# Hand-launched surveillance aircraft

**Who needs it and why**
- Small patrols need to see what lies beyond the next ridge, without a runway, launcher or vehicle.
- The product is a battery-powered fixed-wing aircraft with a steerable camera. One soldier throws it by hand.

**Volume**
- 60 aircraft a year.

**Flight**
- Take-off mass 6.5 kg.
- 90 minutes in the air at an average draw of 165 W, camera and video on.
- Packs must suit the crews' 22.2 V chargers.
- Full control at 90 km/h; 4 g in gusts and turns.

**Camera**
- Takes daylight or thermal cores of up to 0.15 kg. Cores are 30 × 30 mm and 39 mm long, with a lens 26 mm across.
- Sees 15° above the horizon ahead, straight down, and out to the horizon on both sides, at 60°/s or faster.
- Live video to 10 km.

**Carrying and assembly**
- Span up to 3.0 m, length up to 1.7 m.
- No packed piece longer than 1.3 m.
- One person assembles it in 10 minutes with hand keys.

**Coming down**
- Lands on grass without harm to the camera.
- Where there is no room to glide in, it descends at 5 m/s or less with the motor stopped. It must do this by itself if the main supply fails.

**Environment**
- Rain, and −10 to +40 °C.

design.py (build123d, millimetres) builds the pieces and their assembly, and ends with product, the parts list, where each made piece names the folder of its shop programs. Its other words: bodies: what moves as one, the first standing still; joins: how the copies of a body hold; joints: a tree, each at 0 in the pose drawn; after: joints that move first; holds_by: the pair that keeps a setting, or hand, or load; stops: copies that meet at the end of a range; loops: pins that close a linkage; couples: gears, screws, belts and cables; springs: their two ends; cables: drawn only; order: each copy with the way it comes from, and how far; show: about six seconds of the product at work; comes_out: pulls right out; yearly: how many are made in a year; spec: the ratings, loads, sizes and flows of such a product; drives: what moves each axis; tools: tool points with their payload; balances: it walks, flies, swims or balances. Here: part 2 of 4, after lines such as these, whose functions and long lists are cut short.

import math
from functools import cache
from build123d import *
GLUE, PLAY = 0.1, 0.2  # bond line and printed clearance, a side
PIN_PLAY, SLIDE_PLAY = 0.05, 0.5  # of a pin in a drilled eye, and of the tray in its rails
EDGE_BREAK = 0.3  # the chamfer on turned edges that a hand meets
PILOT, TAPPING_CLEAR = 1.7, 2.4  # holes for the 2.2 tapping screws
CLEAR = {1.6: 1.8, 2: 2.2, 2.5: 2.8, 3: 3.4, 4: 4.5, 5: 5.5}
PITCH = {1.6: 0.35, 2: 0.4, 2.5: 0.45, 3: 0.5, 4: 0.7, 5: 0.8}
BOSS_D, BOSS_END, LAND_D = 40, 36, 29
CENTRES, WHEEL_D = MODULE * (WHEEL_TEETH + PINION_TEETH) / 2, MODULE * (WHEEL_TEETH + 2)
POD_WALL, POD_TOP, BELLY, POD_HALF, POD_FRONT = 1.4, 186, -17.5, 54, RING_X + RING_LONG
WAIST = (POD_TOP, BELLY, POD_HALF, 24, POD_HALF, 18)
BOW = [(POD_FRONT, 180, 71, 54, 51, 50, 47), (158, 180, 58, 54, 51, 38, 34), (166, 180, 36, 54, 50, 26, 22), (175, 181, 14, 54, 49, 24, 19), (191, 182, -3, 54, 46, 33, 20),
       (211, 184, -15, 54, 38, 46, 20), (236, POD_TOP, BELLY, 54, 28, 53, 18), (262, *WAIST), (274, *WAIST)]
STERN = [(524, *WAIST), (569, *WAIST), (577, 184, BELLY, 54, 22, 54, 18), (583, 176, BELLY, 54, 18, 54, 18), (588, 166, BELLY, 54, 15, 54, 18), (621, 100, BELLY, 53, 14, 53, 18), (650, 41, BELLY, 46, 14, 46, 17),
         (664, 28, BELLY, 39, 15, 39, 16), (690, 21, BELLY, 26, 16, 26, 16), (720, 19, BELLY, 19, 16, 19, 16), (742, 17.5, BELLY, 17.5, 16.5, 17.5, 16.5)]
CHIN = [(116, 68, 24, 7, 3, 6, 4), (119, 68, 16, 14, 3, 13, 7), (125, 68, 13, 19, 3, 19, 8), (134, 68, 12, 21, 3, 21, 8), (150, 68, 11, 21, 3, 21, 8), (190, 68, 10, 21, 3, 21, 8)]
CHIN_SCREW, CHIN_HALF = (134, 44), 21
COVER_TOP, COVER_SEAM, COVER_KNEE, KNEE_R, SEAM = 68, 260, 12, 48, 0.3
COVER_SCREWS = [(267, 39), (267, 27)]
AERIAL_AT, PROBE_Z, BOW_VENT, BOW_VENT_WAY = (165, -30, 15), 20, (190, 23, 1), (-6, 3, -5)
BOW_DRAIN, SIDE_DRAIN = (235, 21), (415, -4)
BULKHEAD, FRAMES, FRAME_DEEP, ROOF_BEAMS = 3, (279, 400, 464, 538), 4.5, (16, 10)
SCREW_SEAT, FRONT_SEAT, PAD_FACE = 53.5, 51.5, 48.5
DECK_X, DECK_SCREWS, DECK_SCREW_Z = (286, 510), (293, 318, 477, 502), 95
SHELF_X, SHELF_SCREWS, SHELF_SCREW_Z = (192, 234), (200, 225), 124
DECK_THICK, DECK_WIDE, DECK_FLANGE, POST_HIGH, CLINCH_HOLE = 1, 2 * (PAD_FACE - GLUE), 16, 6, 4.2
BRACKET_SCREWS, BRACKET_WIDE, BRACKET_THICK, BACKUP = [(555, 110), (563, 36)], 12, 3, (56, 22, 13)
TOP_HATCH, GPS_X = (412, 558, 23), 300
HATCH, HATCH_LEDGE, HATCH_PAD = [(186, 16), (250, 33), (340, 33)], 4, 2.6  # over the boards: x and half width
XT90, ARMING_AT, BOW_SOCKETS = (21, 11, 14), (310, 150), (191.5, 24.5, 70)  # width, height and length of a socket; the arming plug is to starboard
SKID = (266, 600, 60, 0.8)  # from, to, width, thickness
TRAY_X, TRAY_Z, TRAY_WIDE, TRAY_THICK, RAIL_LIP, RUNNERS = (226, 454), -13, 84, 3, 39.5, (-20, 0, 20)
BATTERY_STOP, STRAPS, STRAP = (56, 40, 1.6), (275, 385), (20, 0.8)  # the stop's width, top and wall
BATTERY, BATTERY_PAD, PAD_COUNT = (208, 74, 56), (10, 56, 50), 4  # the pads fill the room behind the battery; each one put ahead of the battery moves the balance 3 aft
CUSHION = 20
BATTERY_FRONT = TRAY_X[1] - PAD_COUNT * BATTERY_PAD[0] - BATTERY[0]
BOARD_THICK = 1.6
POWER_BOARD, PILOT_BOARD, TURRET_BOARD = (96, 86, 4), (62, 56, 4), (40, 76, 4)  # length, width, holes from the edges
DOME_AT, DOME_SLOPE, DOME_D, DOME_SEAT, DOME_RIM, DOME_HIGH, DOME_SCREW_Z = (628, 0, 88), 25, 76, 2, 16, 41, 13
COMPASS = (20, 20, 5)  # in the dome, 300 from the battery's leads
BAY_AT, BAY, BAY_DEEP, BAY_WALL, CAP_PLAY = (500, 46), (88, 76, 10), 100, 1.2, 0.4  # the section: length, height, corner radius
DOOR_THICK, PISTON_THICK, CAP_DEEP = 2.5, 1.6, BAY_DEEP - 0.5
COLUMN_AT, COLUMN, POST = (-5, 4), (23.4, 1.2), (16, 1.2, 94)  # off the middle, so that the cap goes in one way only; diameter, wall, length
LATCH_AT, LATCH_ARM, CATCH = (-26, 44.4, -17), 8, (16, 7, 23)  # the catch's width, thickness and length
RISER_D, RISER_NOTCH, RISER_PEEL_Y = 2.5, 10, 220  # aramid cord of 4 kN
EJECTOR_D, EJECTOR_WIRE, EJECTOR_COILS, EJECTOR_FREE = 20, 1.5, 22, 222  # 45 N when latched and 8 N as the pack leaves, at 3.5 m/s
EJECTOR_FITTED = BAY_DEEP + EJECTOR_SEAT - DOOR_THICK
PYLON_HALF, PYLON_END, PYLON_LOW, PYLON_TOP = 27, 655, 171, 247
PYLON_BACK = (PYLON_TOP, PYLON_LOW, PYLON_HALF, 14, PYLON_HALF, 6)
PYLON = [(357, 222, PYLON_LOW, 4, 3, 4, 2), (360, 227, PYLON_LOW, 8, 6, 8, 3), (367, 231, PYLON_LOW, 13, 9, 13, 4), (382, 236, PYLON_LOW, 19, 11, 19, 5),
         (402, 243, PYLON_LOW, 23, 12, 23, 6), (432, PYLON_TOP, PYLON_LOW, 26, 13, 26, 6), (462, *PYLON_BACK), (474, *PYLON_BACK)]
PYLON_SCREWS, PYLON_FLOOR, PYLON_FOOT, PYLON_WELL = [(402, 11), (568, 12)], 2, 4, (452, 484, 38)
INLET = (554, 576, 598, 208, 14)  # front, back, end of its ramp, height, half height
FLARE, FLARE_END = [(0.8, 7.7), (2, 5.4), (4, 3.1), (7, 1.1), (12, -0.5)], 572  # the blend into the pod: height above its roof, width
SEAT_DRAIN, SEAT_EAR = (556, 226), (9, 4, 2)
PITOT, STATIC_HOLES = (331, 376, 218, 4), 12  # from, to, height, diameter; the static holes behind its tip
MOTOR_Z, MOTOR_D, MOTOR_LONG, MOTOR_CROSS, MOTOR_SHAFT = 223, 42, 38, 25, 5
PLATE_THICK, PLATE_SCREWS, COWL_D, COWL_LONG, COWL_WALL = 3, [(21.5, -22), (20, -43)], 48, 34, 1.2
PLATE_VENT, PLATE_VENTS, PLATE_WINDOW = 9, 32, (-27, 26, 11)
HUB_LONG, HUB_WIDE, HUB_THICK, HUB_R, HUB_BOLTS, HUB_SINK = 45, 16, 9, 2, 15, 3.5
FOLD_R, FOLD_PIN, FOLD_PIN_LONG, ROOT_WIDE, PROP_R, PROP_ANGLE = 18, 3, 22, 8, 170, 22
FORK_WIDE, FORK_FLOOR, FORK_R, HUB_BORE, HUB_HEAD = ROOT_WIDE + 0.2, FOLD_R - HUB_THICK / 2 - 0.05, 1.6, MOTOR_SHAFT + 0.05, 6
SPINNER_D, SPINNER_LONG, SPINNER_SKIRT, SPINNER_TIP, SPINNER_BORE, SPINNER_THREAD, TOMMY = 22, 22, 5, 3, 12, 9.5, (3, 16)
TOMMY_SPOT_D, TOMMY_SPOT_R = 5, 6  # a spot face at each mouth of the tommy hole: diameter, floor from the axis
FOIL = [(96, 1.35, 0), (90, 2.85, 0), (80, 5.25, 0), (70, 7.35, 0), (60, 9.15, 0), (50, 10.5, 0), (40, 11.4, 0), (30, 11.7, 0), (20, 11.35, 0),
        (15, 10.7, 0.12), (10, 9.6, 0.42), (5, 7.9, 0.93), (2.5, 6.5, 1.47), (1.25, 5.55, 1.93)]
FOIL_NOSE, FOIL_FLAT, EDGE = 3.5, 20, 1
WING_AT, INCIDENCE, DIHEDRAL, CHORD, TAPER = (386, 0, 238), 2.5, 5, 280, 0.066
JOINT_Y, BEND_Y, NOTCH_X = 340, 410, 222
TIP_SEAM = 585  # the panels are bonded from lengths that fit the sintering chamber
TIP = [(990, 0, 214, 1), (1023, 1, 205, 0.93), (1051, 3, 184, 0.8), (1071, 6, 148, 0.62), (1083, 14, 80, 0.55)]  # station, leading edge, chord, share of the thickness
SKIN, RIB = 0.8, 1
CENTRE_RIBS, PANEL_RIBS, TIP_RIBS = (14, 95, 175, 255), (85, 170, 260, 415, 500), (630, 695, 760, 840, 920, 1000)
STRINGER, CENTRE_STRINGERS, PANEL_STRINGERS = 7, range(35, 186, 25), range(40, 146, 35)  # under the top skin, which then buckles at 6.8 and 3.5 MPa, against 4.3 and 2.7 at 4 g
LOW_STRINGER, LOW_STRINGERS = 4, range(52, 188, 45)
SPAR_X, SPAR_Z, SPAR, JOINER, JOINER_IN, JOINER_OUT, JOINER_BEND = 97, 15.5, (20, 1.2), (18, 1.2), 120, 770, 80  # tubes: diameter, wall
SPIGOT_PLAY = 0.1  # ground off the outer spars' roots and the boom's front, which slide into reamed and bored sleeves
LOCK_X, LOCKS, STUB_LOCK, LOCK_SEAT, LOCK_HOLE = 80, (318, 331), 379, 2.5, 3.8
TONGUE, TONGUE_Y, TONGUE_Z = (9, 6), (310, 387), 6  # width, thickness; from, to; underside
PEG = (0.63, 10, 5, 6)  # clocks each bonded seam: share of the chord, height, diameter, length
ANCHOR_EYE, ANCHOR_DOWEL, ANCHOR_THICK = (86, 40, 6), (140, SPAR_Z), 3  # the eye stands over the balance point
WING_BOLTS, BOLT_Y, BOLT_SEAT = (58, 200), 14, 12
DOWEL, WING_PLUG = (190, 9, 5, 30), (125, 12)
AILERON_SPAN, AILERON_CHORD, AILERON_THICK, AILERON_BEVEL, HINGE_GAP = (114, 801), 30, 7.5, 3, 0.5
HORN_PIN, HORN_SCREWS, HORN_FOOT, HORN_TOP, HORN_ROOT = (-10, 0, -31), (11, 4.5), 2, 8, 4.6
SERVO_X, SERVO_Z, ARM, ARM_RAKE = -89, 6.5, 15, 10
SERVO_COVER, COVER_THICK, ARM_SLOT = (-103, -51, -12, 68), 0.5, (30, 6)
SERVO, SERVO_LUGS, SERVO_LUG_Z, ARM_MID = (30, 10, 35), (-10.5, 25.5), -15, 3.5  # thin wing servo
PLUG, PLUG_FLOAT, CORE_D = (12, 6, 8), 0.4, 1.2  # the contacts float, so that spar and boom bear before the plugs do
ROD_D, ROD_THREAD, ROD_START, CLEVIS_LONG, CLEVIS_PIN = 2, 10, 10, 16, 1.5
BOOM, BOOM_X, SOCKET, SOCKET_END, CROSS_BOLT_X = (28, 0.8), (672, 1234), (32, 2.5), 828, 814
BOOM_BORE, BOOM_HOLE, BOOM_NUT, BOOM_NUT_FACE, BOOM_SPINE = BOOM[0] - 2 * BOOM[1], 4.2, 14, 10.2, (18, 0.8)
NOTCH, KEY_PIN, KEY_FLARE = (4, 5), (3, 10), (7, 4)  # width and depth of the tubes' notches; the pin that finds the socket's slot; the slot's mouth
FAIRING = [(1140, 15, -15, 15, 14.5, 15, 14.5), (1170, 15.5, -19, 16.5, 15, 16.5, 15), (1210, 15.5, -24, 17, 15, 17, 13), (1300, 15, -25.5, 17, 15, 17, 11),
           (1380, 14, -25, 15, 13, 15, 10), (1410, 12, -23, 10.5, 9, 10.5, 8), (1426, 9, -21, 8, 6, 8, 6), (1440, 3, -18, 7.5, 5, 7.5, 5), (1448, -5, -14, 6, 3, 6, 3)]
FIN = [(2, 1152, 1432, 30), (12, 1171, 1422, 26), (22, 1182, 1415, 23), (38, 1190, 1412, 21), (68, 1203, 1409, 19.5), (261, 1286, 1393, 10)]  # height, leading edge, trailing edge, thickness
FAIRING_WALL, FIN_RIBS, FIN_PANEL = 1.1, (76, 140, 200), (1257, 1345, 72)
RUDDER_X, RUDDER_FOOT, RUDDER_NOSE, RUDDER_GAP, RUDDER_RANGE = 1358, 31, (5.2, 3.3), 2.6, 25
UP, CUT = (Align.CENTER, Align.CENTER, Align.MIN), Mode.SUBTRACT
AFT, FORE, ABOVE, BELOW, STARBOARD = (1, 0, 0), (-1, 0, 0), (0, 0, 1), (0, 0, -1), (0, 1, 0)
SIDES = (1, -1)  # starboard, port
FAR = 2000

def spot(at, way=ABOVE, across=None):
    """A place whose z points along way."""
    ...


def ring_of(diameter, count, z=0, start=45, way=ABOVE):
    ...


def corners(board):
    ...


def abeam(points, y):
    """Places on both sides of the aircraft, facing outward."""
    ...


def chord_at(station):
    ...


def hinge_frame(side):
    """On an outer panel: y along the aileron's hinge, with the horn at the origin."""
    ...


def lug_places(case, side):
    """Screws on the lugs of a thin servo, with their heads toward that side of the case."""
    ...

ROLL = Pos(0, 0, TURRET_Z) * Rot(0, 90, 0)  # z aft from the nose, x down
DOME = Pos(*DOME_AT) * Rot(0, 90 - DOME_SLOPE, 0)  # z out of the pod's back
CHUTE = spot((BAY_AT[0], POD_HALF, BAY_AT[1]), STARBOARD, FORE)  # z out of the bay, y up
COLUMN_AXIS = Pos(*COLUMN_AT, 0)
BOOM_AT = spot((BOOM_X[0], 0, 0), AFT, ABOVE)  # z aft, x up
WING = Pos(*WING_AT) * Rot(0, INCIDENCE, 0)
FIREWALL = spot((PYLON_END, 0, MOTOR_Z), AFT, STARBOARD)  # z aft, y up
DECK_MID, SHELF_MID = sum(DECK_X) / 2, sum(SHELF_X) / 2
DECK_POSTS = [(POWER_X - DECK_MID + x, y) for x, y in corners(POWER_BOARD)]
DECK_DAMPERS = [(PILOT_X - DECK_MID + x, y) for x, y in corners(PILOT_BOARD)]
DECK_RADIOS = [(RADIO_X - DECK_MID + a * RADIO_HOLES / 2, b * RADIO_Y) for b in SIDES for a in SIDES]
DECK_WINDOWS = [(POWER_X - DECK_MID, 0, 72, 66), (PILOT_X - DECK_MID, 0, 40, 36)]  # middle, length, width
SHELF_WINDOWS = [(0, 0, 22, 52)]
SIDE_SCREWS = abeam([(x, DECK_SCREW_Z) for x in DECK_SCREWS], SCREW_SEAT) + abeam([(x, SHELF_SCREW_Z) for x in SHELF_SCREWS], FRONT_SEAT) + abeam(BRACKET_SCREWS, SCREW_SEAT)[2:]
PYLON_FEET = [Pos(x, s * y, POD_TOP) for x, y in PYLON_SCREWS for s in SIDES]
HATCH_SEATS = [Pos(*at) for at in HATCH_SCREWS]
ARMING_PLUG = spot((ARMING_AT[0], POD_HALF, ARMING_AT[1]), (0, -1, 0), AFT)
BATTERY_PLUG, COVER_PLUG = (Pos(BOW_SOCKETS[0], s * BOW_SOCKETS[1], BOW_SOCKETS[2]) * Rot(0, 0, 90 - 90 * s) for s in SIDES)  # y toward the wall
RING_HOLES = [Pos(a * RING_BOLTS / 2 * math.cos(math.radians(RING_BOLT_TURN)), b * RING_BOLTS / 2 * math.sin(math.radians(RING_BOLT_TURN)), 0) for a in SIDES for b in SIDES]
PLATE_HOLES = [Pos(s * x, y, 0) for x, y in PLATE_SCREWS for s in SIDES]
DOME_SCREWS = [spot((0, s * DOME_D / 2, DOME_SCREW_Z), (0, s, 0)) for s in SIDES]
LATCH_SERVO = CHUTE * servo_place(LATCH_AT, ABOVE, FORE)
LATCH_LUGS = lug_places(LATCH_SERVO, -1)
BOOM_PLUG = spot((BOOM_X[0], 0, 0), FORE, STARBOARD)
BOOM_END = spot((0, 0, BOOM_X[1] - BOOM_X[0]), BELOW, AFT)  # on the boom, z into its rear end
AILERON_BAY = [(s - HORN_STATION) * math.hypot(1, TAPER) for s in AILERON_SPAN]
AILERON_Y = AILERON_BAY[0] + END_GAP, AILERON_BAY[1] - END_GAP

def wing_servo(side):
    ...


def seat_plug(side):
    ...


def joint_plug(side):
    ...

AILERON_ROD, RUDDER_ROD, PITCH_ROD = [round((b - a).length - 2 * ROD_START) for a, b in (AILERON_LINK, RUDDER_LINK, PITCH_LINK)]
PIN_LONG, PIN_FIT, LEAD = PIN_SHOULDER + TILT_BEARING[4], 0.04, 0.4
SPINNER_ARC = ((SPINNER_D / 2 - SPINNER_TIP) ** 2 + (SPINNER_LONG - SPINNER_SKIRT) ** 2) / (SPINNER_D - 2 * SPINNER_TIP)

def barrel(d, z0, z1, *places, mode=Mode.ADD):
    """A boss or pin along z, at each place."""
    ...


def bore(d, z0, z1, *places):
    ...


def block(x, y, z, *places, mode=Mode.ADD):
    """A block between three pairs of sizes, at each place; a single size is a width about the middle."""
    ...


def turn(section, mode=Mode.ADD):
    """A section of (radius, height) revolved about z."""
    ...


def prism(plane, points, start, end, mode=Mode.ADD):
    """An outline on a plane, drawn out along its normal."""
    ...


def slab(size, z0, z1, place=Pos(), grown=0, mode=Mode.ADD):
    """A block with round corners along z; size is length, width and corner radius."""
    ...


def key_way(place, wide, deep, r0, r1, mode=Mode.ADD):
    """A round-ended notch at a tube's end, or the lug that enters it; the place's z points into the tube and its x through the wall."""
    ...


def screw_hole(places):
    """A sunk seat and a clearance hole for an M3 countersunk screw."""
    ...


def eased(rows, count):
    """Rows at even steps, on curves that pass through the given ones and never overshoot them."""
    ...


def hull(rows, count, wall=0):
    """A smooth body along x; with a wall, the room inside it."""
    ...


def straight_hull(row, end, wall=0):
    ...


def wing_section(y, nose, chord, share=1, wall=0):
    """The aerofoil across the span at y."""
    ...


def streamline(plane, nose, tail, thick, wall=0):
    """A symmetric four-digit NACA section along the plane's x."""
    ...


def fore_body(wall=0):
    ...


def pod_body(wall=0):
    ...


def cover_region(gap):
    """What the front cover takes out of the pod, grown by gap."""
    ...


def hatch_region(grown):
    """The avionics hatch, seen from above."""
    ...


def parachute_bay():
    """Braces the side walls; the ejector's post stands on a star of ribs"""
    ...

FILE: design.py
def make_pod():
    ring_inserts = [ROLL * Pos(0, 0, POD_FRONT) * p for p in RING_HOLES]
    dome_inside = DOME_D - 2 * POD_WALL
    with BuildPart() as inside:  # frames, pads, rails, bosses and the parachute's bay
        block((POD_FRONT - 1, POD_FRONT + BULKHEAD), 120, (0, 200))
        barrel(9, 0, 9, *ring_inserts)
        for x in FRAMES:
            block((x, x + 2), 120, (-30, 200))
            add(straight_hull((x - 1, *WAIST), x + 3, FRAME_DEEP), mode=CUT)
        for (x, _), deep in zip(PYLON_SCREWS, ROOF_BEAMS):  # the pod hangs from the pylon by these
            block((x - 2, x + 1), 120, (POD_TOP - deep, 200))
        for place in SIDE_SCREWS:
            barrel(12, PAD_FACE - abs(place.position.Y), 6, place)
        for s in SIDES:
            block((COVER_SEAM + 2, TRAY_X[1] + 3), (s * RAIL_LIP, s * (TRAY_WIDE / 2 + 2)), (BELLY, TRAY_Z + TRAY_THICK + 2.5))
        block((COVER_SEAM, TRAY_X[1]), TRAY_WIDE + 2 * SLIDE_PLAY, (TRAY_Z - STRAP[1] - PLAY, TRAY_Z + TRAY_THICK + SLIDE_PLAY), mode=CUT)
        for s in SIDES:
            block((COVER_SEAM + 2, TRAY_X[1]), (s * RAIL_LIP, s * (TRAY_WIDE / 2 + 2)), (BELLY, TRAY_Z))
        block((COVER_SEAM + 2, TRAY_X[1]), 2, (BELLY, TRAY_Z - STRAP[1] - PLAY), *[(0, y) for y in RUNNERS])  # in a landing the tray comes down on these
        barrel(11, -9, 1, *PYLON_FEET)
        add(hatch_region(3) - fore_body(2 * POD_WALL + GLUE))
        block(XT90[0] + 4, XT90[1] + 4, (-1, XT90[2]), ARMING_PLUG)
        block(XT90[0] + 4, (-XT90[1] / 2 - 2, POD_HALF - BOW_SOCKETS[1]), (0, XT90[2]), BATTERY_PLUG, COVER_PLUG)
        slab(BAY, -2 * POD_HALF - 1, 1, CHUTE, BAY_WALL)
        block((SERVO_LUGS[0] - 3, SERVO_LUGS[1] + 3), (SERVO[1] / 2 + PLAY, 10), (SERVO_LUG_Z - 7, SERVO_LUG_Z + 7), LATCH_SERVO)
        barrel(5.6, -10, -2, *LATCH_LUGS)
        barrel(DOME_D, -4, DOME_SEAT, DOME)
        block((BOOM_X[0] - 9, BOOM_X[0]), 44, (-30, 12))
        block((BOOM_X[0] - 2, BOOM_X[0]), 120, (-30, 60))
        barrel(SOCKET[0] + 2.6, 0, 716 - BOOM_X[0], BOOM_AT)
        block((706, 750), 120, (-30, 60))
    with BuildPart() as hatchway:
        add(hatch_region(-HATCH_LEDGE))
        bore(14, -10, 6, *HATCH_SEATS)
        add(hatch_region(SEAM) - fore_body(POD_WALL + GLUE))
        barrel(9 + 2 * SEAM, -HATCH_PAD, 2, *HATCH_SEATS)
    with BuildPart() as dome_windows:  # the compass lies on the bridge between them
        barrel(dome_inside - 3, -9, DOME_SCREW_Z + 5)
        block(COMPASS[0] + 4, DOME_D, (-POD_WALL, DOME_SEAT), mode=CUT)
        block(7, (dome_inside / 2 - 7, DOME_D / 2), (0, DOME_SCREW_Z + 4), Pos(), Rot(0, 0, 180), mode=CUT)
    with BuildPart() as holes:
        barrel(BOSS_D + PLAY, POD_FRONT - 1, POD_FRONT + BULKHEAD + 1, ROLL)
        with BuildSketch(Plane(ROLL).offset(POD_FRONT - 1)):
            with Locations((CENTRES - 5, 0)):
                SlotCenterToCenter(10, 17)  # the roll motor
        extrude(amount=BULKHEAD + 2)
        barrel(4, -1, 7.5, *ring_inserts)
        screw_hole(SIDE_SCREWS)
        barrel(CLEAR[3], -3, 1, *abeam(COVER_SCREWS, POD_HALF))
        barrel(2.5, -3, 1, *abeam([SIDE_DRAIN], POD_HALF))
        barrel(5, -8, 1, *PYLON_FEET)
        slab((TOP_HATCH[1] - TOP_HATCH[0], 2 * TOP_HATCH[2], 5), -6, 2, Pos(sum(TOP_HATCH[:2]) / 2, 0, POD_TOP))
        block(XT90[0] + 2 * GLUE, XT90[1] + 2 * GLUE, (-1, XT90[2] + 1), ARMING_PLUG, BATTERY_PLUG, COVER_PLUG)
        barrel(PILOT, -8, 0, *LATCH_LUGS)
        barrel(SOCKET[0] + 2 * GLUE, 0, 750 - BOOM_X[0], BOOM_AT)
        key_way(BOOM_AT, NOTCH[0] - PLAY, NOTCH[1] - PLAY, BOOM[0] / 2 + PLAY, SOCKET[0], CUT)  # clocks the socket
        block(PLUG[0] + 2 * GLUE, PLUG[1] + 2 * GLUE, (-1, 10), BOOM_PLUG)
        barrel(6, -10, 1, *[Pos(0, s * 25, 4) * BOOM_AT for s in SIDES])  # powder escapes
        add(cover_region(SEAM))
    with BuildPart() as pod:
        add(pod_body())
        barrel(DOME_D, -4, DOME_SEAT, DOME)
        barrel(dome_inside - 2 * GLUE, DOME_SEAT, DOME_SCREW_Z + 3, DOME)
        add(pod_body(POD_WALL) - inside.part, mode=CUT)
        add(fore_body(POD_WALL / 2) & Compound([seat * Solid.make_cylinder(7, 12, Plane.XY.offset(-10)) for seat in HATCH_SEATS]))
        for cut in (holes.part, hatchway.part, DOME * dome_windows.part, parachute_bay()):
            add(cut, mode=CUT)
        bore(4, -HATCH_PAD - 6.5, 0, *HATCH_SEATS)
        bore(PILOT, -8, 0, *[DOME * p for p in DOME_SCREWS])
    return pod.part


def make_avionics_hatch():
    """Carries the satellite receiver, and opens over the sockets of the turret and power boards"""
    with BuildPart() as hatch:
        add((fore_body() - fore_body(POD_WALL)) & hatch_region(0))
        barrel(9, -HATCH_PAD, 0, *HATCH_SEATS)
        barrel(43, -11.5, 0, (GPS_X, 0, POD_TOP))
        bore(40 + 2 * GLUE, -10, 1, (GPS_X, 0, POD_TOP))
        bore(10, -13, 0, (GPS_X, 0, POD_TOP))
        bore(CLEAR[3], -HATCH_PAD, 1, *HATCH_SEATS)
    return hatch.part


def make_front_cover():
    """Comes off forward, so that the battery slides out; the leads of its aerials end in one plug, on a loop 150 long."""
    x, y, z = AERIAL_AT
    tab_face = POD_HALF - POD_WALL - GLUE
    with BuildPart() as outside:
        block((CHIN_SCREW[0] - 4, 168), 2 * (CHIN_HALF - 2.5), (CHIN_SCREW[1] - 3, CHIN_SCREW[1] + 3))  # carries the chin
        with BuildSketch(Plane.XY.offset(z)):  # the aerial's shoulder
            with Locations((x + 12, y)):
                SlotOverall(42, 13)
        fillet(extrude(amount=11).edges().group_by(Axis.Z)[-1], 4)
    with BuildPart() as inside:
        (wide, top, wall), face = BATTERY_STOP, BATTERY_FRONT - PLAY
        block((POD_FRONT - 4, POD_FRONT + 4), 200, (0, 200))
        block((face - wall, face), wide, (BELLY - 3, top))  # stops the battery in a landing
        for s in SIDES:
            prism(Plane.XZ, [(face - wall, top), (face - 40, -12), (face - wall, BELLY - 3)], s * wide / 4 - wall / 2, s * wide / 4 + wall / 2)
            block((face - wall, TRAY_X[0] - PLAY), wall, (BELLY - 3, TRAY_Z + TRAY_THICK), (0, s * wide / 4))  # stops the tray
    with BuildPart() as cover:
        add(hull(BOW, 22))
        add(outside.part)
        add(hull(BOW, 22, POD_WALL) - inside.part, mode=CUT)
        add(cover_region(0), mode=Mode.INTERSECT)
        for s in SIDES:
            block((COVER_SEAM - 14, COVER_SEAM), (s * (tab_face - 4), s * (tab_face + 0.5)), (21, 45))
            block((COVER_SEAM - 1, COVER_SEAM + 12), (s * (tab_face - 4), s * tab_face), (21, 45))
        bore(4, -5, 0, *abeam(COVER_SCREWS, tab_face))
        bore(PILOT, -10.5, 0, *abeam([CHIN_SCREW], CHIN_HALF))
        bore(7, -4, 3, *[spot((BOW_VENT[0], s * BOW_VENT[1], BOW_VENT[2]), (BOW_VENT_WAY[0], s * BOW_VENT_WAY[1], BOW_VENT_WAY[2])) for s in SIDES])  # cooling air
        bore(4, BELLY - 1, BELLY + 5, *[(BOW_DRAIN[0], s * BOW_DRAIN[1]) for s in SIDES])  # drains
        bore(4.2, z - 1, z + 7, (x, y))
        bore(3.2, x - 12, x - 3, spot((0, y, PROBE_Z), AFT))
        bore(4.2, x - 4, 200, spot((0, y, PROBE_Z), AFT))
        bore(4, 150, 182, spot((0, 0, CHIN_SCREW[1] - 9), AFT))
    return cover.part


def make_chin():
    """The radome of the video aerial."""
    with BuildPart() as chin:
        add(hull(CHIN, 26))
        add(Pos(-0.4, 0, -0.2) * hull(BOW, 22), mode=CUT)
        add(hull(CHIN[1:], 22, 2), mode=CUT)
        for place in abeam([CHIN_SCREW], CHIN_HALF):
            barrel(6, -2.4, -0.7, place)
        bore(TAPPING_CLEAR, -3, 1, *abeam([CHIN_SCREW], CHIN_HALF))
    return chin.part


def make_belly_skid():
    with BuildPart() as skid:
        with BuildSketch():
            RectangleRounded(SKID[1] - SKID[0], SKID[2], 12)
        extrude(amount=SKID[3])
    return skid.part


def channel(long, screws, windows, posts, holes=()):
    """A deck with its top on z = 0 and its flanges turned down"""
    with BuildPart() as deck:
        with BuildSketch(Plane.YZ):
            for inward, mode in ((0, Mode.ADD), (DECK_THICK, CUT)):
                with Locations((0, -50 - inward)):
                    RectangleRounded(DECK_WIDE - 2 * inward, 100, 2 * DECK_THICK - inward, mode=mode)
            Rectangle(FAR, 2 * DECK_FLANGE, mode=Mode.INTERSECT)
        extrude(amount=long / 2, both=True)
        with BuildSketch():
            for x, y, a, b in windows:
                with Locations((x, y)):
                    RectangleRounded(a, b, 5)
        extrude(amount=-DECK_THICK, mode=CUT)
        bore(CLINCH_HOLE, -DECK_THICK, 0, *posts)
        bore(CLINCH_HOLE, -DECK_THICK, 0, *abeam([(x, -DECK_FLANGE / 2) for x in screws], DECK_WIDE / 2))
        if holes:
            bore(CLEAR[3], -DECK_THICK, 0, *holes)
    return deck.part


def make_avionics_deck():
    return channel(DECK_X[1] - DECK_X[0], [x - DECK_MID for x in DECK_SCREWS], DECK_WINDOWS, DECK_POSTS, DECK_DAMPERS + DECK_RADIOS)


def make_front_shelf():
    return channel(SHELF_X[1] - SHELF_X[0], [x - SHELF_MID for x in SHELF_SCREWS], SHELF_WINDOWS, corners(TURRET_BOARD))


def board(size):
    with BuildPart() as bare:
        with BuildSketch():
            RectangleRounded(size[0], size[1], 2)
        extrude(amount=BOARD_THICK)
        bore(3.2, 0, BOARD_THICK, *corners(size))
    return bare.part


def make_power_board():
    return board(POWER_BOARD)


def make_autopilot_board():
    return board(PILOT_BOARD)


def make_turret_board():
    return board(TURRET_BOARD)


TRAY_SLOTS = [(x - sum(TRAY_X) / 2, s * (BATTERY[1] / 2 + 0.4)) for x in STRAPS for s in SIDES]
TRAY_SLOT = (STRAP[0] + 2, 2.4)
BRACKET_LONG = math.dist(*BRACKET_SCREWS)


def make_battery_tray():
    """Slides into the pod's rails with the battery strapped on"""
    with BuildPart() as tray:
        with BuildSketch():
            RectangleRounded(TRAY_X[1] - TRAY_X[0], TRAY_WIDE, 10)
            with Locations(*TRAY_SLOTS):
                Rectangle(*TRAY_SLOT, mode=CUT)
        extrude(amount=TRAY_THICK)
    return tray.part


def make_battery_cushion():
    """Crushes under the battery in a landing"""
    with BuildPart() as cushion:
        slab((TRAY_X[1] - TRAY_X[0], BATTERY[1], 8), 0, CUSHION)
    return cushion.part


def make_battery_pad():
    """Stops the battery against the wall of the parachute's bay in the throw"""
    with BuildPart() as pad:
        slab((BATTERY_PAD[2], BATTERY_PAD[1], 3), 0, BATTERY_PAD[0])
    return pad.part


def make_backup_bracket():
    """Holds the backup supply on the port wall"""
    with BuildPart() as bracket:
        with BuildSketch():
            with Locations((BRACKET_LONG / 2, 0)):
                SlotCenterToCenter(BRACKET_LONG, BRACKET_WIDE)
        extrude(amount=BRACKET_THICK)
        bore(3, 0, BRACKET_THICK, (0, 0), (BRACKET_LONG, 0))
    return bracket.part


def make_compass_dome():
    r = DOME_D / 2
    with BuildPart() as dome:
        with BuildSketch(Plane.XZ):
            with BuildLine():
                for inward in (0, POD_WALL):
                    Bezier((r - inward, DOME_RIM), (r - inward, DOME_RIM + 14 - inward / 2), (21 - inward / 2, DOME_HIGH - inward), (0, DOME_HIGH - inward))
                Line((0, DOME_HIGH), (0, DOME_HIGH - POD_WALL))
                Polyline((r, DOME_RIM), (r, DOME_SEAT), (r - POD_WALL + LEAD, DOME_SEAT), (r - POD_WALL, DOME_SEAT + LEAD), (r - POD_WALL, DOME_RIM))
            make_face()
        revolve(axis=Axis.Z)
        bore(TAPPING_CLEAR, -3, 1, *DOME_SCREWS)
    return dome.part


CATCH_TOP = BAY[1] / 2 - CAP_PLAY
WEB = COLUMN_AXIS * Rot(0, 0, math.degrees(math.atan2(CATCH_TOP - CATCH[1] - COLUMN_AT[1], LATCH_AT[0] - COLUMN_AT[0])))  # x from the column to the catch
WEB_LONG = math.dist(COLUMN_AT, (LATCH_AT[0], CATCH_TOP - CATCH[1]))
BRIDLE_EYE = WEB * spot((COLUMN[0] / 2 + 9, 0, 7 - CATCH[2]), STARBOARD)


def make_parachute_cap():
    """Door and piston in one. The spring in its column throws it out with the pack; on its bridle it then strips the bag off the canopy"""
    x, y, z = LATCH_AT
    with BuildPart() as cap:
        slab(BAY, -DOOR_THICK, 0, grown=-CAP_PLAY)
        slab(BAY, -CAP_DEEP, PISTON_THICK - CAP_DEEP, grown=-CAP_PLAY)
        chamfer(cap.edges().group_by(Axis.Z)[0], 0.6)
        barrel(COLUMN[0], -CAP_DEEP, -DOOR_THICK, COLUMN_AXIS)
        block((0, WEB_LONG + 2), 2, (-CAP_DEEP, -DOOR_THICK), WEB)  # leads the catch's moment to door and piston
        block((0, WEB_LONG - 6), COLUMN[0], (-DOOR_THICK - 1.5, -DOOR_THICK), WEB)  # locates the bag
        block(CATCH[0], (CATCH_TOP - CATCH[1], CATCH_TOP), (-CATCH[2], -DOOR_THICK), (x, 0))
        block(CATCH[0], (y - LATCH_ARM - 2.6, y), (z - 1 - GLUE, z + 1.5), (x, 0), mode=CUT)  # the latch arm's groove
        bore(COLUMN[0] - 2 * COLUMN[1], -CAP_DEEP, -DOOR_THICK, COLUMN_AXIS)
        bore(5, -3, 3, BRIDLE_EYE)
        block(RISER_D + 1, (CATCH_TOP - RISER_D - 1, BAY[1]), (-DOOR_THICK, 0), (RISER_NOTCH, 0), mode=CUT)  # the riser's way out
    return cap.part


def make_ejector_spring():
    return tube((EJECTOR_D, EJECTOR_WIRE), EJECTOR_FITTED)


# ---------------------------------------------------------------- pylon and propeller

def pylon_body(wall=0, past=0):
    return hull(PYLON, 16, wall).fuse(straight_hull(PYLON[-1], PYLON_END + past, wall))


def wing_seat(drop=0):
    """What the wing's underside takes off the pylon."""
    with BuildPart() as seat:
        with BuildSketch(Plane.XZ):
            with BuildLine():
                nose = Spline((-2, 9), (7, 3.3), (28, 0.6), (52, 0), tangents=[(1, -1.4), (1, 0)], tangent_scalars=(1, 1))
                Polyline(nose @ 1, (NOTCH_X + drop, 0), (NOTCH_X + drop, 60), (-2, 60), nose @ 0)
            make_face()
        extrude(amount=60, both=True)
    return WING * Pos(0, 0, -drop) * seat.part


def pod_crown(rise=0):
    return Pos(rise / 2, 0, rise) * straight_hull(BOW[-1], STERN[0][0]).fuse(hull(STERN, 36))


def pylon_flare():
    """The blend round the pylon's foot; it fades toward the pod's sloping back."""
    half = [(row[0], row[5]) for row in eased(PYLON, 16)] + [(x, PYLON_HALF) for x in (500, 525, 545, 560, FLARE_END)]
    plan = [Vector(x, y) for x, y in half[::-1]] + [Vector(x, -y) for x, y in half]
    outward = [(b - a).normalized().rotate(Axis.Z, -90) for a, b in zip([plan[0], *plan], [*plan[1:], plan[-1]])]

    def section(rise, wide):
        fade = lambda x: min(1, (FLARE_END - x) / 24)
        points = [p + n * (FLARE[-1][1] + (wide - FLARE[-1][1]) * fade(p.X)) + (0, 0, POD_TOP + rise) for p, n in zip(plan, outward)]
        return Wire([Edge.make_spline(points, parameters=list(range(len(points)))), Edge.make_line(points[-1], points[0])])

    return Solid.make_loft([section(*row) for row in FLARE]).fuse(Solid.extrude(Face(section(*FLARE[0])), (0, 0, -6)))


def make_pylon():
    front, back, ramp, high, half = INLET
    bolts = [WING * Pos(x, s * BOLT_Y, 0) for x in WING_BOLTS for s in SIDES]
    plugs = [WING * seat_plug(s) for s in SIDES]
    ramps = [spot((front + 8, s * (PYLON_HALF + 8), high), AFT) for s in SIDES]
    with BuildPart() as inside:
        block((PYLON[0][0] - 1, PYLON[0][0] + 4), 60, (150, 260))
        block((PYLON[0][0], PYLON_SCREWS[1][0] + 6), 60, (PYLON_LOW, POD_TOP + PYLON_FLOOR))
        for x, _ in PYLON_SCREWS:
            block((x - 6, x + 6), 60, (POD_TOP, POD_TOP + PYLON_FOOT))
        block((PYLON_WELL[0] - 1, PYLON_WELL[1] + 1), PYLON_WELL[2] + 2, (POD_TOP, POD_TOP + PYLON_FOOT))  # keeps rain from the inlets off the boards
        barrel(7, PYLON[0][0], PITOT[1] - 3, spot((0, 0, PITOT[2]), AFT))
        barrel(12, -10, 1, *bolts)
        for x in WING_BOLTS:
            block(4, 60, (-11, 1), WING * Pos(x, 0, 0))
        block(PLUG[0] + 3, PLUG[1] + 3, (-1, 9), *plugs)
        for x, y in PLATE_SCREWS:
            for s in SIDES:
                block((s * (x - 4), s * (PYLON_HALF + 1)), (y - 4, y + 4), (-9, 2), FIREWALL)
        with Locations(*ramps):
            Cone(half + 1.3, 8.3, ramp - front - 6, align=UP)
    with BuildPart() as holes:
        with BuildSketch(Plane(WING).offset(-4)):  # the driver's way to the feet
            for x0, x1, wide in ((9, 27, 30), (70, 112, 38), (138, 189, 38)):
                with Locations(((x0 + x1) / 2, 0)):
                    RectangleRounded(x1 - x0, wide, 4)
        extrude(amount=10)
        barrel(6, -9, 1, *bolts)
        block(PLUG[0] + 2 * GLUE, PLUG[1] + 2 * GLUE, (-1, 10), *plugs)
        barrel(4, -8, 1, *[FIREWALL * p for p in PLATE_HOLES])
        barrel(CLEAR[4], -1, PYLON_FOOT + 1, *PYLON_FEET)
        block((PYLON_SCREWS[1][0] - 7, PYLON_SCREWS[1][0] + 7), 4, (POD_TOP + PYLON_FLOOR, POD_TOP + PYLON_FOOT + 1))  # gutter and drain
        barrel(3, -1, POD_WALL + 1, (PYLON_END - 14, 0, PYLON_LOW))
        barrel(3, -3, 1, *abeam([SEAT_DRAIN], PYLON_HALF))
        block(PYLON_WELL[:2], PYLON_WELL[2], (POD_TOP - 1, POD_TOP + PYLON_FOOT + 1))  # cables and cooling air from the pod
        barrel(PITOT[3] + 2 * GLUE, PITOT[0], PITOT[1], spot((0, 0, PITOT[2]), AFT))
        for s in SIDES:
            with BuildSketch(Plane.XZ.offset(s * (PYLON_HALF - 3))):
                with Locations((front + 6, high)):
                    Ellipse(back - front - 6, half)
                with Locations((front, high)):
                    Rectangle(FAR, FAR, align=(Align.MIN, Align.CENTER), mode=Mode.INTERSECT)
            extrude(amount=7, both=True)
        with Locations(*ramps):
            Cone(half, 7, ramp - front - 6, align=UP)
    with BuildPart() as pylon:
        add(pylon_body().fuse(pylon_flare()) - wing_seat() - pod_crown())
        block((NOTCH_X - SEAT_EAR[0], NOTCH_X), 2 * (PYLON_HALF + SEAT_EAR[1]), (-SEAT_EAR[2], 0), WING)
        add(pylon_body(POD_WALL, 1) - wing_seat(2.5) - pod_crown(POD_WALL) - inside.part, mode=CUT)
        add(holes.part, mode=CUT)
    return pylon.part


def plate_outline():
    """The pylon's end, about the motor's axis."""
    with BuildSketch() as outline:
        with Locations((0, (PYLON_TOP + PYLON_LOW) / 2 - MOTOR_Z)):
            Rectangle(2 * PYLON_HALF, PYLON_TOP - PYLON_LOW)
        fillet(outline.vertices().group_by(Axis.Y)[-1], PYLON_BACK[3])
        fillet(outline.vertices().group_by(Axis.Y)[0], PYLON_BACK[5])
    return outline.sketch


def make_motor_plate():
    with BuildPart() as plate:
        extrude(plate_outline(), PLATE_THICK)
        bore(10, 0, PLATE_THICK)
        bore(CLEAR[3], 0, PLATE_THICK, *PLATE_HOLES, *ring_of(MOTOR_CROSS, 4, start=0))
        bore(PLATE_VENT, 0, PLATE_THICK, *ring_of(PLATE_VENTS, 4))
        with BuildSketch():
            with Locations((0, PLATE_WINDOW[0])):
                SlotOverall(*PLATE_WINDOW[1:])
        extrude(amount=PLATE_THICK, mode=CUT)
    return plate.part


def make_motor_cowl():
    with BuildPart() as cowl:
        extrude(plate_outline(), POD_WALL)
        turn([(0, 0), (COWL_D / 2 - 0.2, 0), (COWL_D / 2 - 0.2, COWL_LONG - 6), (COWL_D / 2 - 0.7, COWL_LONG), (0, COWL_LONG)])
        y, long, wide = PLATE_WINDOW
        for inward, z0, z1, mode in ((PLAY, -PLATE_THICK, 9, Mode.ADD), (PLAY + 1, -PLATE_THICK, 8, CUT)):  # lines the plate's window and leads air and cables to the motor
            with BuildSketch(Plane.XY.offset(z0)):
                with Locations((0, y)):
                    SlotOverall(long - 2 * inward, wide - 2 * inward)
            extrude(amount=z1 - z0, mode=mode)
        bore(COWL_D - 2 * COWL_WALL - 0.8, 0, COWL_LONG)
        block(long - 2 * PLAY - 2, (y, 0), (0, 8), mode=CUT)
        bore(CLEAR[3], 0, POD_WALL, *PLATE_HOLES)
    return cowl.part


def make_propeller_hub():
    """The floors of its forks stop the blades, spread and folded"""
    with BuildPart() as hub:
        with BuildSketch():
            RectangleRounded(HUB_LONG, HUB_WIDE, HUB_R)
            with Locations(*[(s * (FORK_FLOOR + 10), 0) for s in SIDES]):
                RectangleRounded(20, FORK_WIDE, FORK_R, mode=CUT)
        extrude(amount=HUB_THICK)
        bore(HUB_BORE, 0, HUB_THICK)
        bore(CLEAR[3], 0, HUB_THICK, *ring_of(HUB_BOLTS, 2, start=0))
        bore(HUB_HEAD, HUB_THICK - HUB_SINK, HUB_THICK, *ring_of(HUB_BOLTS, 2, start=0))
        bore(FOLD_PIN, -HUB_WIDE, HUB_WIDE, *[spot((s * FOLD_R, 0, HUB_THICK / 2), STARBOARD) for s in SIDES])
    return hub.part


def make_spinner():
    with BuildPart() as spinner:
        with BuildSketch(Plane.XZ):
            with BuildLine():
                Polyline((SPINNER_TIP, SPINNER_LONG), (0, SPINNER_LONG), (0, 0), (SPINNER_D / 2, 0), (SPINNER_D / 2, SPINNER_SKIRT))
                RadiusArc((SPINNER_D / 2, SPINNER_SKIRT), (SPINNER_TIP, SPINNER_LONG), -SPINNER_ARC)
            make_face()
        revolve(axis=Axis.Z)
        bore(MOTOR_SHAFT, 0, SPINNER_THREAD)
        bore(MOTOR_SHAFT - PITCH[5], 0, SPINNER_BORE)
        bore(TOMMY_SPOT_D, TOMMY_SPOT_R, SPINNER_D, *[spot((0, 0, TOMMY[1]), side) for side in (AFT, FORE)])
        bore(TOMMY[0], -SPINNER_D, SPINNER_D, spot((0, 0, TOMMY[1]), AFT))
    return spinner.part


def tube(size, long):
    with BuildPart() as cut_length:
        barrel(size[0], 0, long)
        bore(size[0] - 2 * size[1], 0, long)
    return cut_length.part


# ---------------------------------------------------------------- wing

SPAR_AXIS = spot((SPAR_X, 0, SPAR_Z), STARBOARD)


def wing_body(y0, y1, taper=0, wall=0):
    return Solid.make_loft([wing_section(y, 0, CHORD - taper * y, 1, wall) for y in (y0, y1)], True)


def rib(y0, y1, chord, spar=0, closed=False):
    """A lightened rib, with a collar round the spar"""
    block((-5, CHORD + 5), (y0, y1), (-5, 45))
    with BuildSketch(Plane.XZ.offset(1 - y0)) as windows:
        for x0, x1, z, high in [(0.07 * chord, LOCK_X - 10, 0.056 * chord, 0.055 * chord), (SPAR_X + 18, 0.61 * chord, 0.046 * chord, 0.058 * chord), (0.65 * chord, 0.8 * chord, 0.028 * chord, 0.028 * chord)][:1 if closed else 3]:
            with Locations(((x0 + x1) / 2, z)):
                SlotOverall(x1 - x0, high)
    extrude(windows.sketch, y0 - y1 - 2, mode=CUT)
    if spar:
        barrel(spar + 2.2, y0 - 4, y1 + 4, SPAR_AXIS)


def stringers(places, y0, y1, low_end, taper=0):
    """Webs along the span, under the top skin and on the bottom one"""
    def top(x, y):
        chord = CHORD - taper * y
        (x1, z1, _), (x0, z0, _) = next((a, b) for a, b in zip(FOIL, FOIL[1:]) if b[0] <= 100 * x / chord)
        return chord * (z0 + (z1 - z0) * (100 * x / chord - x0) / (x1 - x0)) / 100

    for x in places:
        prism(Plane.YZ, [(y0, top(x, y0) - STRINGER), (y1, top(x, y1) - STRINGER), (y1, 45), (y0, 45)], x - SKIN / 2, x + SKIN / 2)
    block(SKIN, (y0, low_end), (-5, LOW_STRINGER), *[(x, 0) for x in LOW_STRINGERS])


def peg_place(y):
    """On an outer panel, at a bonded seam; z along the span."""
    return spot((PEG[0] * chord_at(y), y, PEG[1]), STARBOARD)

def tongue_pocket(y0, y1, grown, place=Pos(), high=None):
    block(TONGUE[0] + 2 * grown, (y0, y1), high or (TONGUE_Z, TONGUE_Z + TONGUE[1] + 2 * grown), place * Pos(LOCK_X, 0, 0))


def anchor_outline(grown=0):
    """Round the spar, the dowel and the eye; its y is the wing's height."""
    ends = [(Vector(SPAR_X, SPAR_Z), SPAR[0] / 2 + 3.5 + grown), (Vector(ANCHOR_DOWEL), DOWEL[2] / 2 + 3 + grown), (Vector(ANCHOR_EYE[:2]), ANCHOR_EYE[2] / 2 + 4 + grown)]
    sides = []
    for (a, r), (b, s) in zip(ends, ends[1:] + ends[:1]):
        outward = (b - a).normalized().rotate(Axis.Z, -math.degrees(math.acos((r - s) / (b - a).length)))
        sides.append((a + outward * r, b + outward * s))
    return Face(Wire([e for (a, b), (c, _) in zip(sides, sides[1:] + sides[:1]) for e in (Edge.make_line(a, b), Edge.make_tangent_arc(b, b - a, c))]))


def mitre(way):
    """All that lies beyond the plane which halves the dihedral's bend, as the panel on that side of it sees it."""
    block(FAR, (0, way * 50), 200, Rot(way * DIHEDRAL / 2, 0, 0), mode=CUT)


def aileron_bay(grown=0, mode=Mode.ADD):
    block((-HINGE_GAP - grown, 60), (AILERON_BAY[0] - grown, AILERON_BAY[1] + grown), 60, hinge_frame(1), mode=mode)


def plug_pocket(place, z0, z1, grown=GLUE):
    block(PLUG[0] + 2 * grown, PLUG[1] + 2 * grown, (z0, z1), place)


@cache
def make_centre_panel_right():
    bolts = [Pos(x, BOLT_Y, 0) for x in WING_BOLTS]
    locks = [Pos(LOCK_X, y, 0) for y in LOCKS]
    dowel, anchor_dowel = spot((DOWEL[0], JOINT_Y, DOWEL[1]), STARBOARD), spot((ANCHOR_DOWEL[0], 0, ANCHOR_DOWEL[1]), STARBOARD)
    with BuildPart() as inside:
        rib(-3, RIB, CHORD, SPAR[0])
        for y in CENTRE_RIBS:
            rib(y, y + RIB, CHORD, SPAR[0])
        rib(JOINT_Y - 1.5, JOINT_Y + 3, CHORD, closed=True)
        stringers(CENTRE_STRINGERS, 0, JOINT_Y, JOINT_Y)
        extrude(Plane.XZ * anchor_outline(1.4), ANCHOR_THICK / 2 + 1.2, dir=STARBOARD)
        barrel(DOWEL[2] + 4, 0, DOWEL[3] / 2 + 1, anchor_dowel)
        barrel(SPAR[0] + 3, LOCKS[0] - 8, JOINT_Y + 3, SPAR_AXIS)
        tongue_pocket(TONGUE_Y[0] - 3, JOINT_Y, 1.8, high=(-1, SPAR_Z))
        barrel(13, -1, 40, *bolts)
        barrel(DOWEL[2] + 4, -DOWEL[3] / 2 - 1, 1, dowel)
        plug_pocket(seat_plug(1), -8, 1, 1.3)
        plug_pocket(joint_plug(1), -1, 9, 1.3)
        block((NOTCH_X - PLAY - SKIN, 300), (-5, PYLON_HALF + PLAY + SKIN), 90)
    with BuildPart() as holes:
        barrel(SPAR[0] + 2 * GLUE, -9, JOINT_Y + 9, SPAR_AXIS)
        extrude(Plane.XZ.offset(1) * anchor_outline(PLAY), ANCHOR_THICK / 2 + GLUE + 1, dir=STARBOARD)
        barrel(DOWEL[2] + GLUE, -1, DOWEL[3] / 2 + 2, anchor_dowel)
        tongue_pocket(TONGUE_Y[0] - 4, JOINT_Y + 1, PLAY)
        barrel(LOCK_HOLE, 0, SPAR_Z - 1.5, *locks)
        barrel(LOCK_HOLE + 2.8, -1, LOCK_SEAT, *locks)
        barrel(CLEAR[5], -1, 40, *bolts)
        barrel(10.2, BOLT_SEAT, 40, *bolts)
        barrel(DOWEL[2] + PLAY, -DOWEL[3] / 2 - 2, 1, dowel)
        plug_pocket(seat_plug(1), -9, 1)
        plug_pocket(joint_plug(1), -1, 10)
        block((NOTCH_X - PLAY, 300), (-5, PYLON_HALF + PLAY), 90)
    with BuildPart() as half:
        add(wing_body(0, JOINT_Y))
        add(wing_body(-1, JOINT_Y + 1, wall=SKIN) - inside.part, mode=CUT)
        add(holes.part, mode=CUT)
    return half.part


@cache
def make_panel_root_right():
    """The level root of the outer panel, from the field joint to the bend; y is measured from the bend."""
    inboard, root, peg = Pos(0, -BEND_Y, 0), JOINT_Y - BEND_Y, Rot(DIHEDRAL, 0, 0) * peg_place(0)
    plug, dowel, lock = inboard * joint_plug(1), spot((DOWEL[0], root, DOWEL[1]), STARBOARD), inboard * Pos(LOCK_X, STUB_LOCK, 0)
    with BuildPart() as inside:
        rib(root - 3, root + 1.5, CHORD, closed=True)
        rib(-2.4, 5, CHORD)
        stringers(PANEL_STRINGERS, root, 0, 0)
        barrel(JOINER[0] + 2.6, root - 3, 5, SPAR_AXIS)
        tongue_pocket(JOINT_Y, TONGUE_Y[1] + 2, 1.8, inboard, (-1, SPAR_Z))
        barrel(DOWEL[2] + 4, -1, DOWEL[3] / 2 + 1.5, dowel)
        barrel(PEG[2] + 4, -PEG[3], 3, peg)
        plug_pocket(plug, -8, 1, 1.3)
    with BuildPart() as holes:
        barrel(JOINER[0] + 0.3, root - 9, 9, SPAR_AXIS)
        tongue_pocket(JOINT_Y - 1, TONGUE_Y[1] + 3, GLUE, inboard)
        barrel(CLEAR[4], 0, SPAR_Z - 1.5, lock)
        barrel(8.2, -1, LOCK_SEAT, lock)
        barrel(DOWEL[2] + GLUE, -1, DOWEL[3] / 2, dowel)
        barrel(PEG[2] + PLAY, -PEG[3] - 1, 4, peg)
        plug_pocket(plug, -9, 1)
    with BuildPart() as stub:
        add(wing_body(root, 2))
        add(wing_body(root - 1, 3, wall=SKIN) - inside.part, mode=CUT)
        add(holes.part, mode=CUT)
        mitre(1)
    return stub.part


@cache
def make_outer_panel_right():
    hinge = hinge_frame(1)
    lugs = lug_places(hinge * wing_servo(1), -1)
    x0, x1, y0, y1 = SERVO_COVER
    with BuildPart() as inside:
        rib(-5, 2.4, CHORD, JOINER[0])
        for y in PANEL_RIBS:
            rib(y, y + RIB, chord_at(y), JOINER[0])
        rib(TIP_SEAM - RIB, TIP_SEAM + 3, chord_at(TIP_SEAM), JOINER[0])
        stringers(PANEL_STRINGERS, 0, PANEL_RIBS[-1] + RIB, PANEL_RIBS[2] + RIB, TAPER)
        barrel(PEG[2] + 4, -3, 3, peg_place(0), peg_place(TIP_SEAM))
        aileron_bay(SKIN)
        block((x0 - 2, x1 + 2), (y0 - 2, y1 + 2), (-1, COVER_THICK + SKIN), hinge)  # the cover's ledge
        barrel(5.6, -35, -2, *lugs)
    with BuildPart() as holes:
        barrel(JOINER[0] + 0.3, -9, TIP_SEAM + 9, SPAR_AXIS)
        aileron_bay()
        block((x0 - PLAY, x1 + PLAY), (y0 - PLAY, y1 + PLAY), (-1, COVER_THICK), hinge)
        block((x0 - 1.5, x1 - 3), (-4, 4), (COVER_THICK - 0.1, 2), hinge)
        block((x0 + 0.5, x1 - 3), (y0 + 4, y1 - 4), (-1, 2), hinge)
        barrel(PILOT, -8, 0, *lugs)
    with BuildPart() as panel:
        add(wing_body(-2, TIP_SEAM, TAPER))
        add(wing_body(-3, TIP_SEAM + 1, TAPER, SKIN) - inside.part, mode=CUT)
        add(holes.part, mode=CUT)
        mitre(-1)
        for place in (peg_place(0) * Rot(180, 0, 0), peg_place(TIP_SEAM)):
            add(place * Pos(0, 0, -2) * dowel(PEG[2], PEG[3] + 2))
    return panel.part


@cache
def make_wing_tip_right():
    rows = eased([(y, 0, chord_at(y), 1) for y in (TIP_SEAM, 760, 940)] + TIP, 22)
    with BuildPart() as inside:
        rib(TIP_SEAM - 3, TIP_SEAM + RIB, chord_at(TIP_SEAM), JOINER[0])
        for y in TIP_RIBS:
            rib(y, y + RIB, chord_at(y), JOINER[0] if y < JOINER_OUT else 0)
        barrel(PEG[2] + 4, -1, PEG[3], peg_place(TIP_SEAM))
        aileron_bay(SKIN)
    with BuildPart() as tip:
        add(Solid.make_loft([wing_section(*row) for row in rows]))
        add(Solid.make_loft([wing_section(*row, SKIN) for row in [(TIP_SEAM - 1, *rows[0][1:]), *rows[1:-3]]]) - inside.part, mode=CUT)
        bore(JOINER[0] + 0.3, TIP_SEAM - 1, JOINER_OUT + 3, SPAR_AXIS)
        bore(PEG[2] + PLAY, -1, PEG[3] + 1, peg_place(TIP_SEAM))
        aileron_bay(mode=CUT)
    return tip.part


def port(right):
    with BuildPart() as left:
        add(mirror(right, Plane.XZ, mode=Mode.PRIVATE))
    return left.part


def make_centre_panel_left():
    return port(make_centre_panel_right())


def make_panel_root_left():
    return port(make_panel_root_right())


def make_outer_panel_left():
    return port(make_outer_panel_right())


def make_wing_tip_left():
    return port(make_wing_tip_right())


JOINER_SWEEP = JOINER_BEND * math.tan(math.radians(DIHEDRAL / 2))
JOINER_KNEE = BEND_Y - JOINT_Y + JOINER_IN - SPAR_Z * math.tan(math.radians(DIHEDRAL / 2))
SLEEVE_DEEP, TONGUE_HOLES = JOINER_IN + 2, [(LOCKS[0], 3), (LOCKS[1], 3), (STUB_LOCK, 4)]


def make_centre_spar():
    """Its ends are reamed as the sleeves of the outer spars"""
    ends = [spot((0, 0, s * JOINT_Y), (0, 0, s)) for s in SIDES]
    with BuildPart() as spar:
        add(Pos(0, 0, -JOINT_Y) * tube(SPAR, 2 * JOINT_Y))
        bore(JOINER[0], -SLEEVE_DEEP, 0, *ends)
        with Locations(*[end * Pos(0, 0, -LEAD) for end in ends]):
            Cone(JOINER[0] / 2, JOINER[0] / 2 + LEAD, LEAD, align=UP, mode=CUT)
    return spar.part


def make_harness_anchor():
    """The parachute's riser is looped through its eye; it holds on the spar, between the centre panels"""
    with BuildPart() as anchor:
        extrude(anchor_outline(), ANCHOR_THICK, dir=ABOVE)
        for at, d in (((SPAR_X, SPAR_Z), SPAR[0] + 2 * GLUE), (ANCHOR_DOWEL, DOWEL[2] + 2 * GLUE), (ANCHOR_EYE[:2], ANCHOR_EYE[2])):
            bore(d, 0, ANCHOR_THICK, at)
        with Locations(spot((*ANCHOR_EYE[:2], 0)), spot((*ANCHOR_EYE[:2], ANCHOR_THICK), BELOW)):
            Cone(ANCHOR_EYE[2] / 2 + 1, ANCHOR_EYE[2] / 2, 1, align=UP, mode=CUT)
    return anchor.part


def make_lock_tongue():
    """Bonded and screwed into the outer panel's root, it takes the two lock screws beside the spar; y is measured from the field joint"""
    with BuildPart() as tongue:
        with BuildSketch() as plan:
            with Locations((0, sum(TONGUE_Y) / 2 - JOINT_Y)):
                Rectangle(TONGUE[0], TONGUE_Y[1] - TONGUE_Y[0])
            chamfer(plan.vertices(), 1.5)
        extrude(amount=TONGUE[1])
        for y, d in TONGUE_HOLES:
            bore(d, 0, TONGUE[1], (0, y - JOINT_Y))
    return tongue.part


def make_outer_spar():
    """Bent to the dihedral; its root is the panel's joiner"""
    rise = math.radians(DIHEDRAL)
    with BuildPart() as spar:
        with BuildLine(Plane.XZ) as path:
            FilletPolyline((0, 0), (JOINER_KNEE, 0), (JOINER_KNEE + JOINER_OUT * math.cos(rise), JOINER_OUT * math.sin(rise)), radius=JOINER_BEND)
        with BuildSketch(Plane.YZ):
            Circle(JOINER[0] / 2)
            Circle(JOINER[0] / 2 - JOINER[1], mode=CUT)
        sweep(path=path.line)
        add(spot((0, 0, 0), AFT) * sleeve(JOINER[0] - SPIGOT_PLAY, JOINER[0] + 1, 0, SLEEVE_DEEP), mode=CUT)
    return spar.part


AILERON_SECTION = [(HINGE_GAP, 0), (AILERON_CHORD, 0), (AILERON_CHORD, EDGE), (HINGE_GAP + AILERON_BEVEL, AILERON_THICK)]
HORN_HOLES = [(HORN_SCREWS[0], s * HORN_SCREWS[1]) for s in SIDES]


def make_aileron_right():
    with BuildPart() as aileron:
        prism(Plane.XZ, AILERON_SECTION, -AILERON_Y[1], -AILERON_Y[0])
        bore(CLEAR[2], 0, AILERON_THICK, *HORN_HOLES)
    return aileron.part


def make_aileron_left():
    return port(make_aileron_right())


def make_aileron_horn():
    with BuildPart() as horn:
        with BuildSketch(Plane.XY.offset(-HORN_FOOT)):
            with Locations((12, 0)):
                RectangleRounded(11, 16, 2)
        extrude(amount=HORN_FOOT)
        x, _, z = HORN_PIN
        prism(Plane.XZ, [(6.6, -1), (4, -2), (x - 2.2, z + 1), (x - 4.5, z - 8), (x - 2, z - 9), (x + 2.1, z - 1.2), (17, -1)], -1, 1)
        for at, size in (((11.8, 0, -HORN_FOOT), (10.4, HORN_ROOT)), ((-4, 0, -22), (5, 1.8))):  # thickens toward its foot
            with BuildSketch(Plane(at)):
                Rectangle(*size)
        loft()
        barrel(5, -1, 1, spot(HORN_PIN, STARBOARD))
        bore(CLEVIS_PIN + PIN_PLAY, -2, 2, spot(HORN_PIN, STARBOARD))
        bore(TAPPING_CLEAR, -HORN_FOOT, 0, *HORN_HOLES)
    return horn.part


def make_horn_plate():
    """A wedge on the aileron's top, which gives the nuts a square seat"""
    with BuildPart() as plate:
        with BuildSketch():
            with Locations((HORN_SCREWS[0], 0)):
                RectangleRounded(9, 16, 2)
        extrude(amount=HORN_TOP)
        prism(Plane.XZ, AILERON_SECTION, -20, 20, CUT)
        bore(TAPPING_CLEAR, 0, HORN_TOP, *HORN_HOLES)
    return plate.part


def make_servo_cover():
    x0, x1, y0, y1 = SERVO_COVER
    with BuildPart() as cover:
        with BuildSketch():
            with Locations(((x0 + x1) / 2, (y0 + y1) / 2)):
                RectangleRounded(x1 - x0, y1 - y0, 2)
            with Locations((SERVO_X + 2, 0)):
                SlotOverall(ARM_SLOT[0] - 4, ARM_SLOT[1], mode=CUT)
        extrude(amount=COVER_THICK / 2, both=True)
    return cover.part


def push_rod(long):
    with BuildPart() as rod:
        barrel(ROD_D, 0, long)
    return rod.part


def make_aileron_rod():
    return push_rod(AILERON_ROD)


def make_rudder_rod():
    return push_rod(RUDDER_ROD)


def make_tailplane_rod():
    return push_rod(PITCH_ROD)


# ---------------------------------------------------------------- boom and tail

CROSS_BOLT, SOCKET_LONG = CROSS_BOLT_X - BOOM_X[0], SOCKET_END - BOOM_X[0]
KEY_SLOT = KEY_PIN[0] + 2 * PIN_PLAY, SOCKET_LONG - CROSS_BOLT + KEY_PIN[0]  # width, depth


def make_boom_socket():
    """Bored to size; its flared slot turns the boom by the key pin before the plug mates"""
    mouth = spot((0, 0, SOCKET_LONG), BELOW, AFT)
    with BuildPart() as sleeve_tube:
        turn([(SOCKET[0] / 2, 0), (SOCKET[0] / 2, SOCKET_LONG - EDGE_BREAK), (SOCKET[0] / 2 - EDGE_BREAK, SOCKET_LONG),
              (BOOM[0] / 2 + LEAD, SOCKET_LONG), (BOOM[0] / 2, SOCKET_LONG - LEAD), (BOOM[0] / 2, 0)])
        key_way(Pos(), *NOTCH, 0, SOCKET[0], CUT)
        key_way(mouth, *KEY_SLOT, 0, SOCKET[0], CUT)
        flare = [(KEY_FLARE[0] / 2, SOCKET_LONG), (KEY_SLOT[0] / 2, SOCKET_LONG - KEY_FLARE[1])]
        prism(Plane.YZ, flare + [(-y, z) for y, z in flare[::-1]], 0, SOCKET[0], CUT)
        bore(BOOM_HOLE, -SOCKET[0], 0, spot((0, 0, CROSS_BOLT), AFT))
    return sleeve_tube.part


def make_boom():
    """The notches at its ends clock the bung and the fin"""
    with BuildPart() as boom:
        add(tube(BOOM, BOOM_X[1] - BOOM_X[0]))
        add(sleeve(BOOM[0] - SPIGOT_PLAY, BOOM[0] + 1, 0, SOCKET_LONG + 2), mode=CUT)
        for end in (Pos(), BOOM_END):
            key_way(end, *NOTCH, 0, BOOM[0], CUT)
        bore(BOOM_HOLE, -BOOM[0], 0, spot((0, 0, CROSS_BOLT), AFT))
        bore(KEY_PIN[0] + PIN_PLAY, 0, BOOM[0], spot((0, 0, CROSS_BOLT), AFT))
    return boom.part


def make_boom_bung():
    """Holds the tail's plug in the boom's mouth and, on its hollow spine, the lock nut and the key pin; its lug sets depth and turn"""
    r, across = BOOM_BORE / 2 - GLUE, spot((0, 0, CROSS_BOLT), AFT)
    near, far, spine = CROSS_BOLT - BOOM_NUT / 2, CROSS_BOLT + BOOM_NUT / 2, BOOM_SPINE[0] / 2
    with BuildPart() as bung:
        turn([(0, 0), (r, 0), (r, PLUG[2] - 0.6), (r - 0.6, PLUG[2]), (spine, PLUG[2]), (spine, near), (r, near), (r, far - 0.6), (r - 0.6, far), (0, far)])
        key_way(Pos(), NOTCH[0] - PLAY, NOTCH[1] - GLUE, r - 1, BOOM[0] / 2 - PLAY)
        bore(BOOM_SPINE[0] - 2 * BOOM_SPINE[1], PLUG[2], near)
        block(PLUG[1] + 2 * GLUE, PLUG[0] + 2 * GLUE, (0, PLUG[2]), mode=CUT)
        bore(8, near, far, (1, 0))  # the cables' way
        block((-BOOM_NUT_FACE, 5.2 - BOOM_NUT_FACE), 7 + 2 * GLUE, (CROSS_BOLT - 4.2, far), mode=CUT)
        bore(CLEAR[4], -r - 1, 0, across)
        bore(KEY_PIN[0] + GLUE, SOCKET[0] / 2 - KEY_PIN[1], r + 1, across)
    return bung.part


@cache
def fin_blade(wall=0):
    return Solid.make_loft([streamline(Plane.XY.offset(z), nose, tail, thick, wall) for z, nose, tail, thick in eased(FIN, 22)])


@cache
def fairing(wall=0):
    return hull(FAIRING, 18, wall)


def rudder_nose(grown, z0, z1, mode=Mode.ADD):
    """The cone about the hinge wire."""
    radius = lambda z: RUDDER_NOSE[0] + (RUDDER_NOSE[1] - RUDDER_NOSE[0]) * (z - RUDDER_FOOT) / (FIN[-1][0] - RUDDER_FOOT) + grown
    with Locations((RUDDER_X, 0, z0)):
        Cone(radius(z0), radius(z1), z1 - z0, align=UP, mode=mode)


def panel_region(grown, mode):
    block((FIN_PANEL[0] - grown, FIN_PANEL[1] + grown), (-40, -1 + grown), (-40, FIN_PANEL[2] + grown), mode=mode)
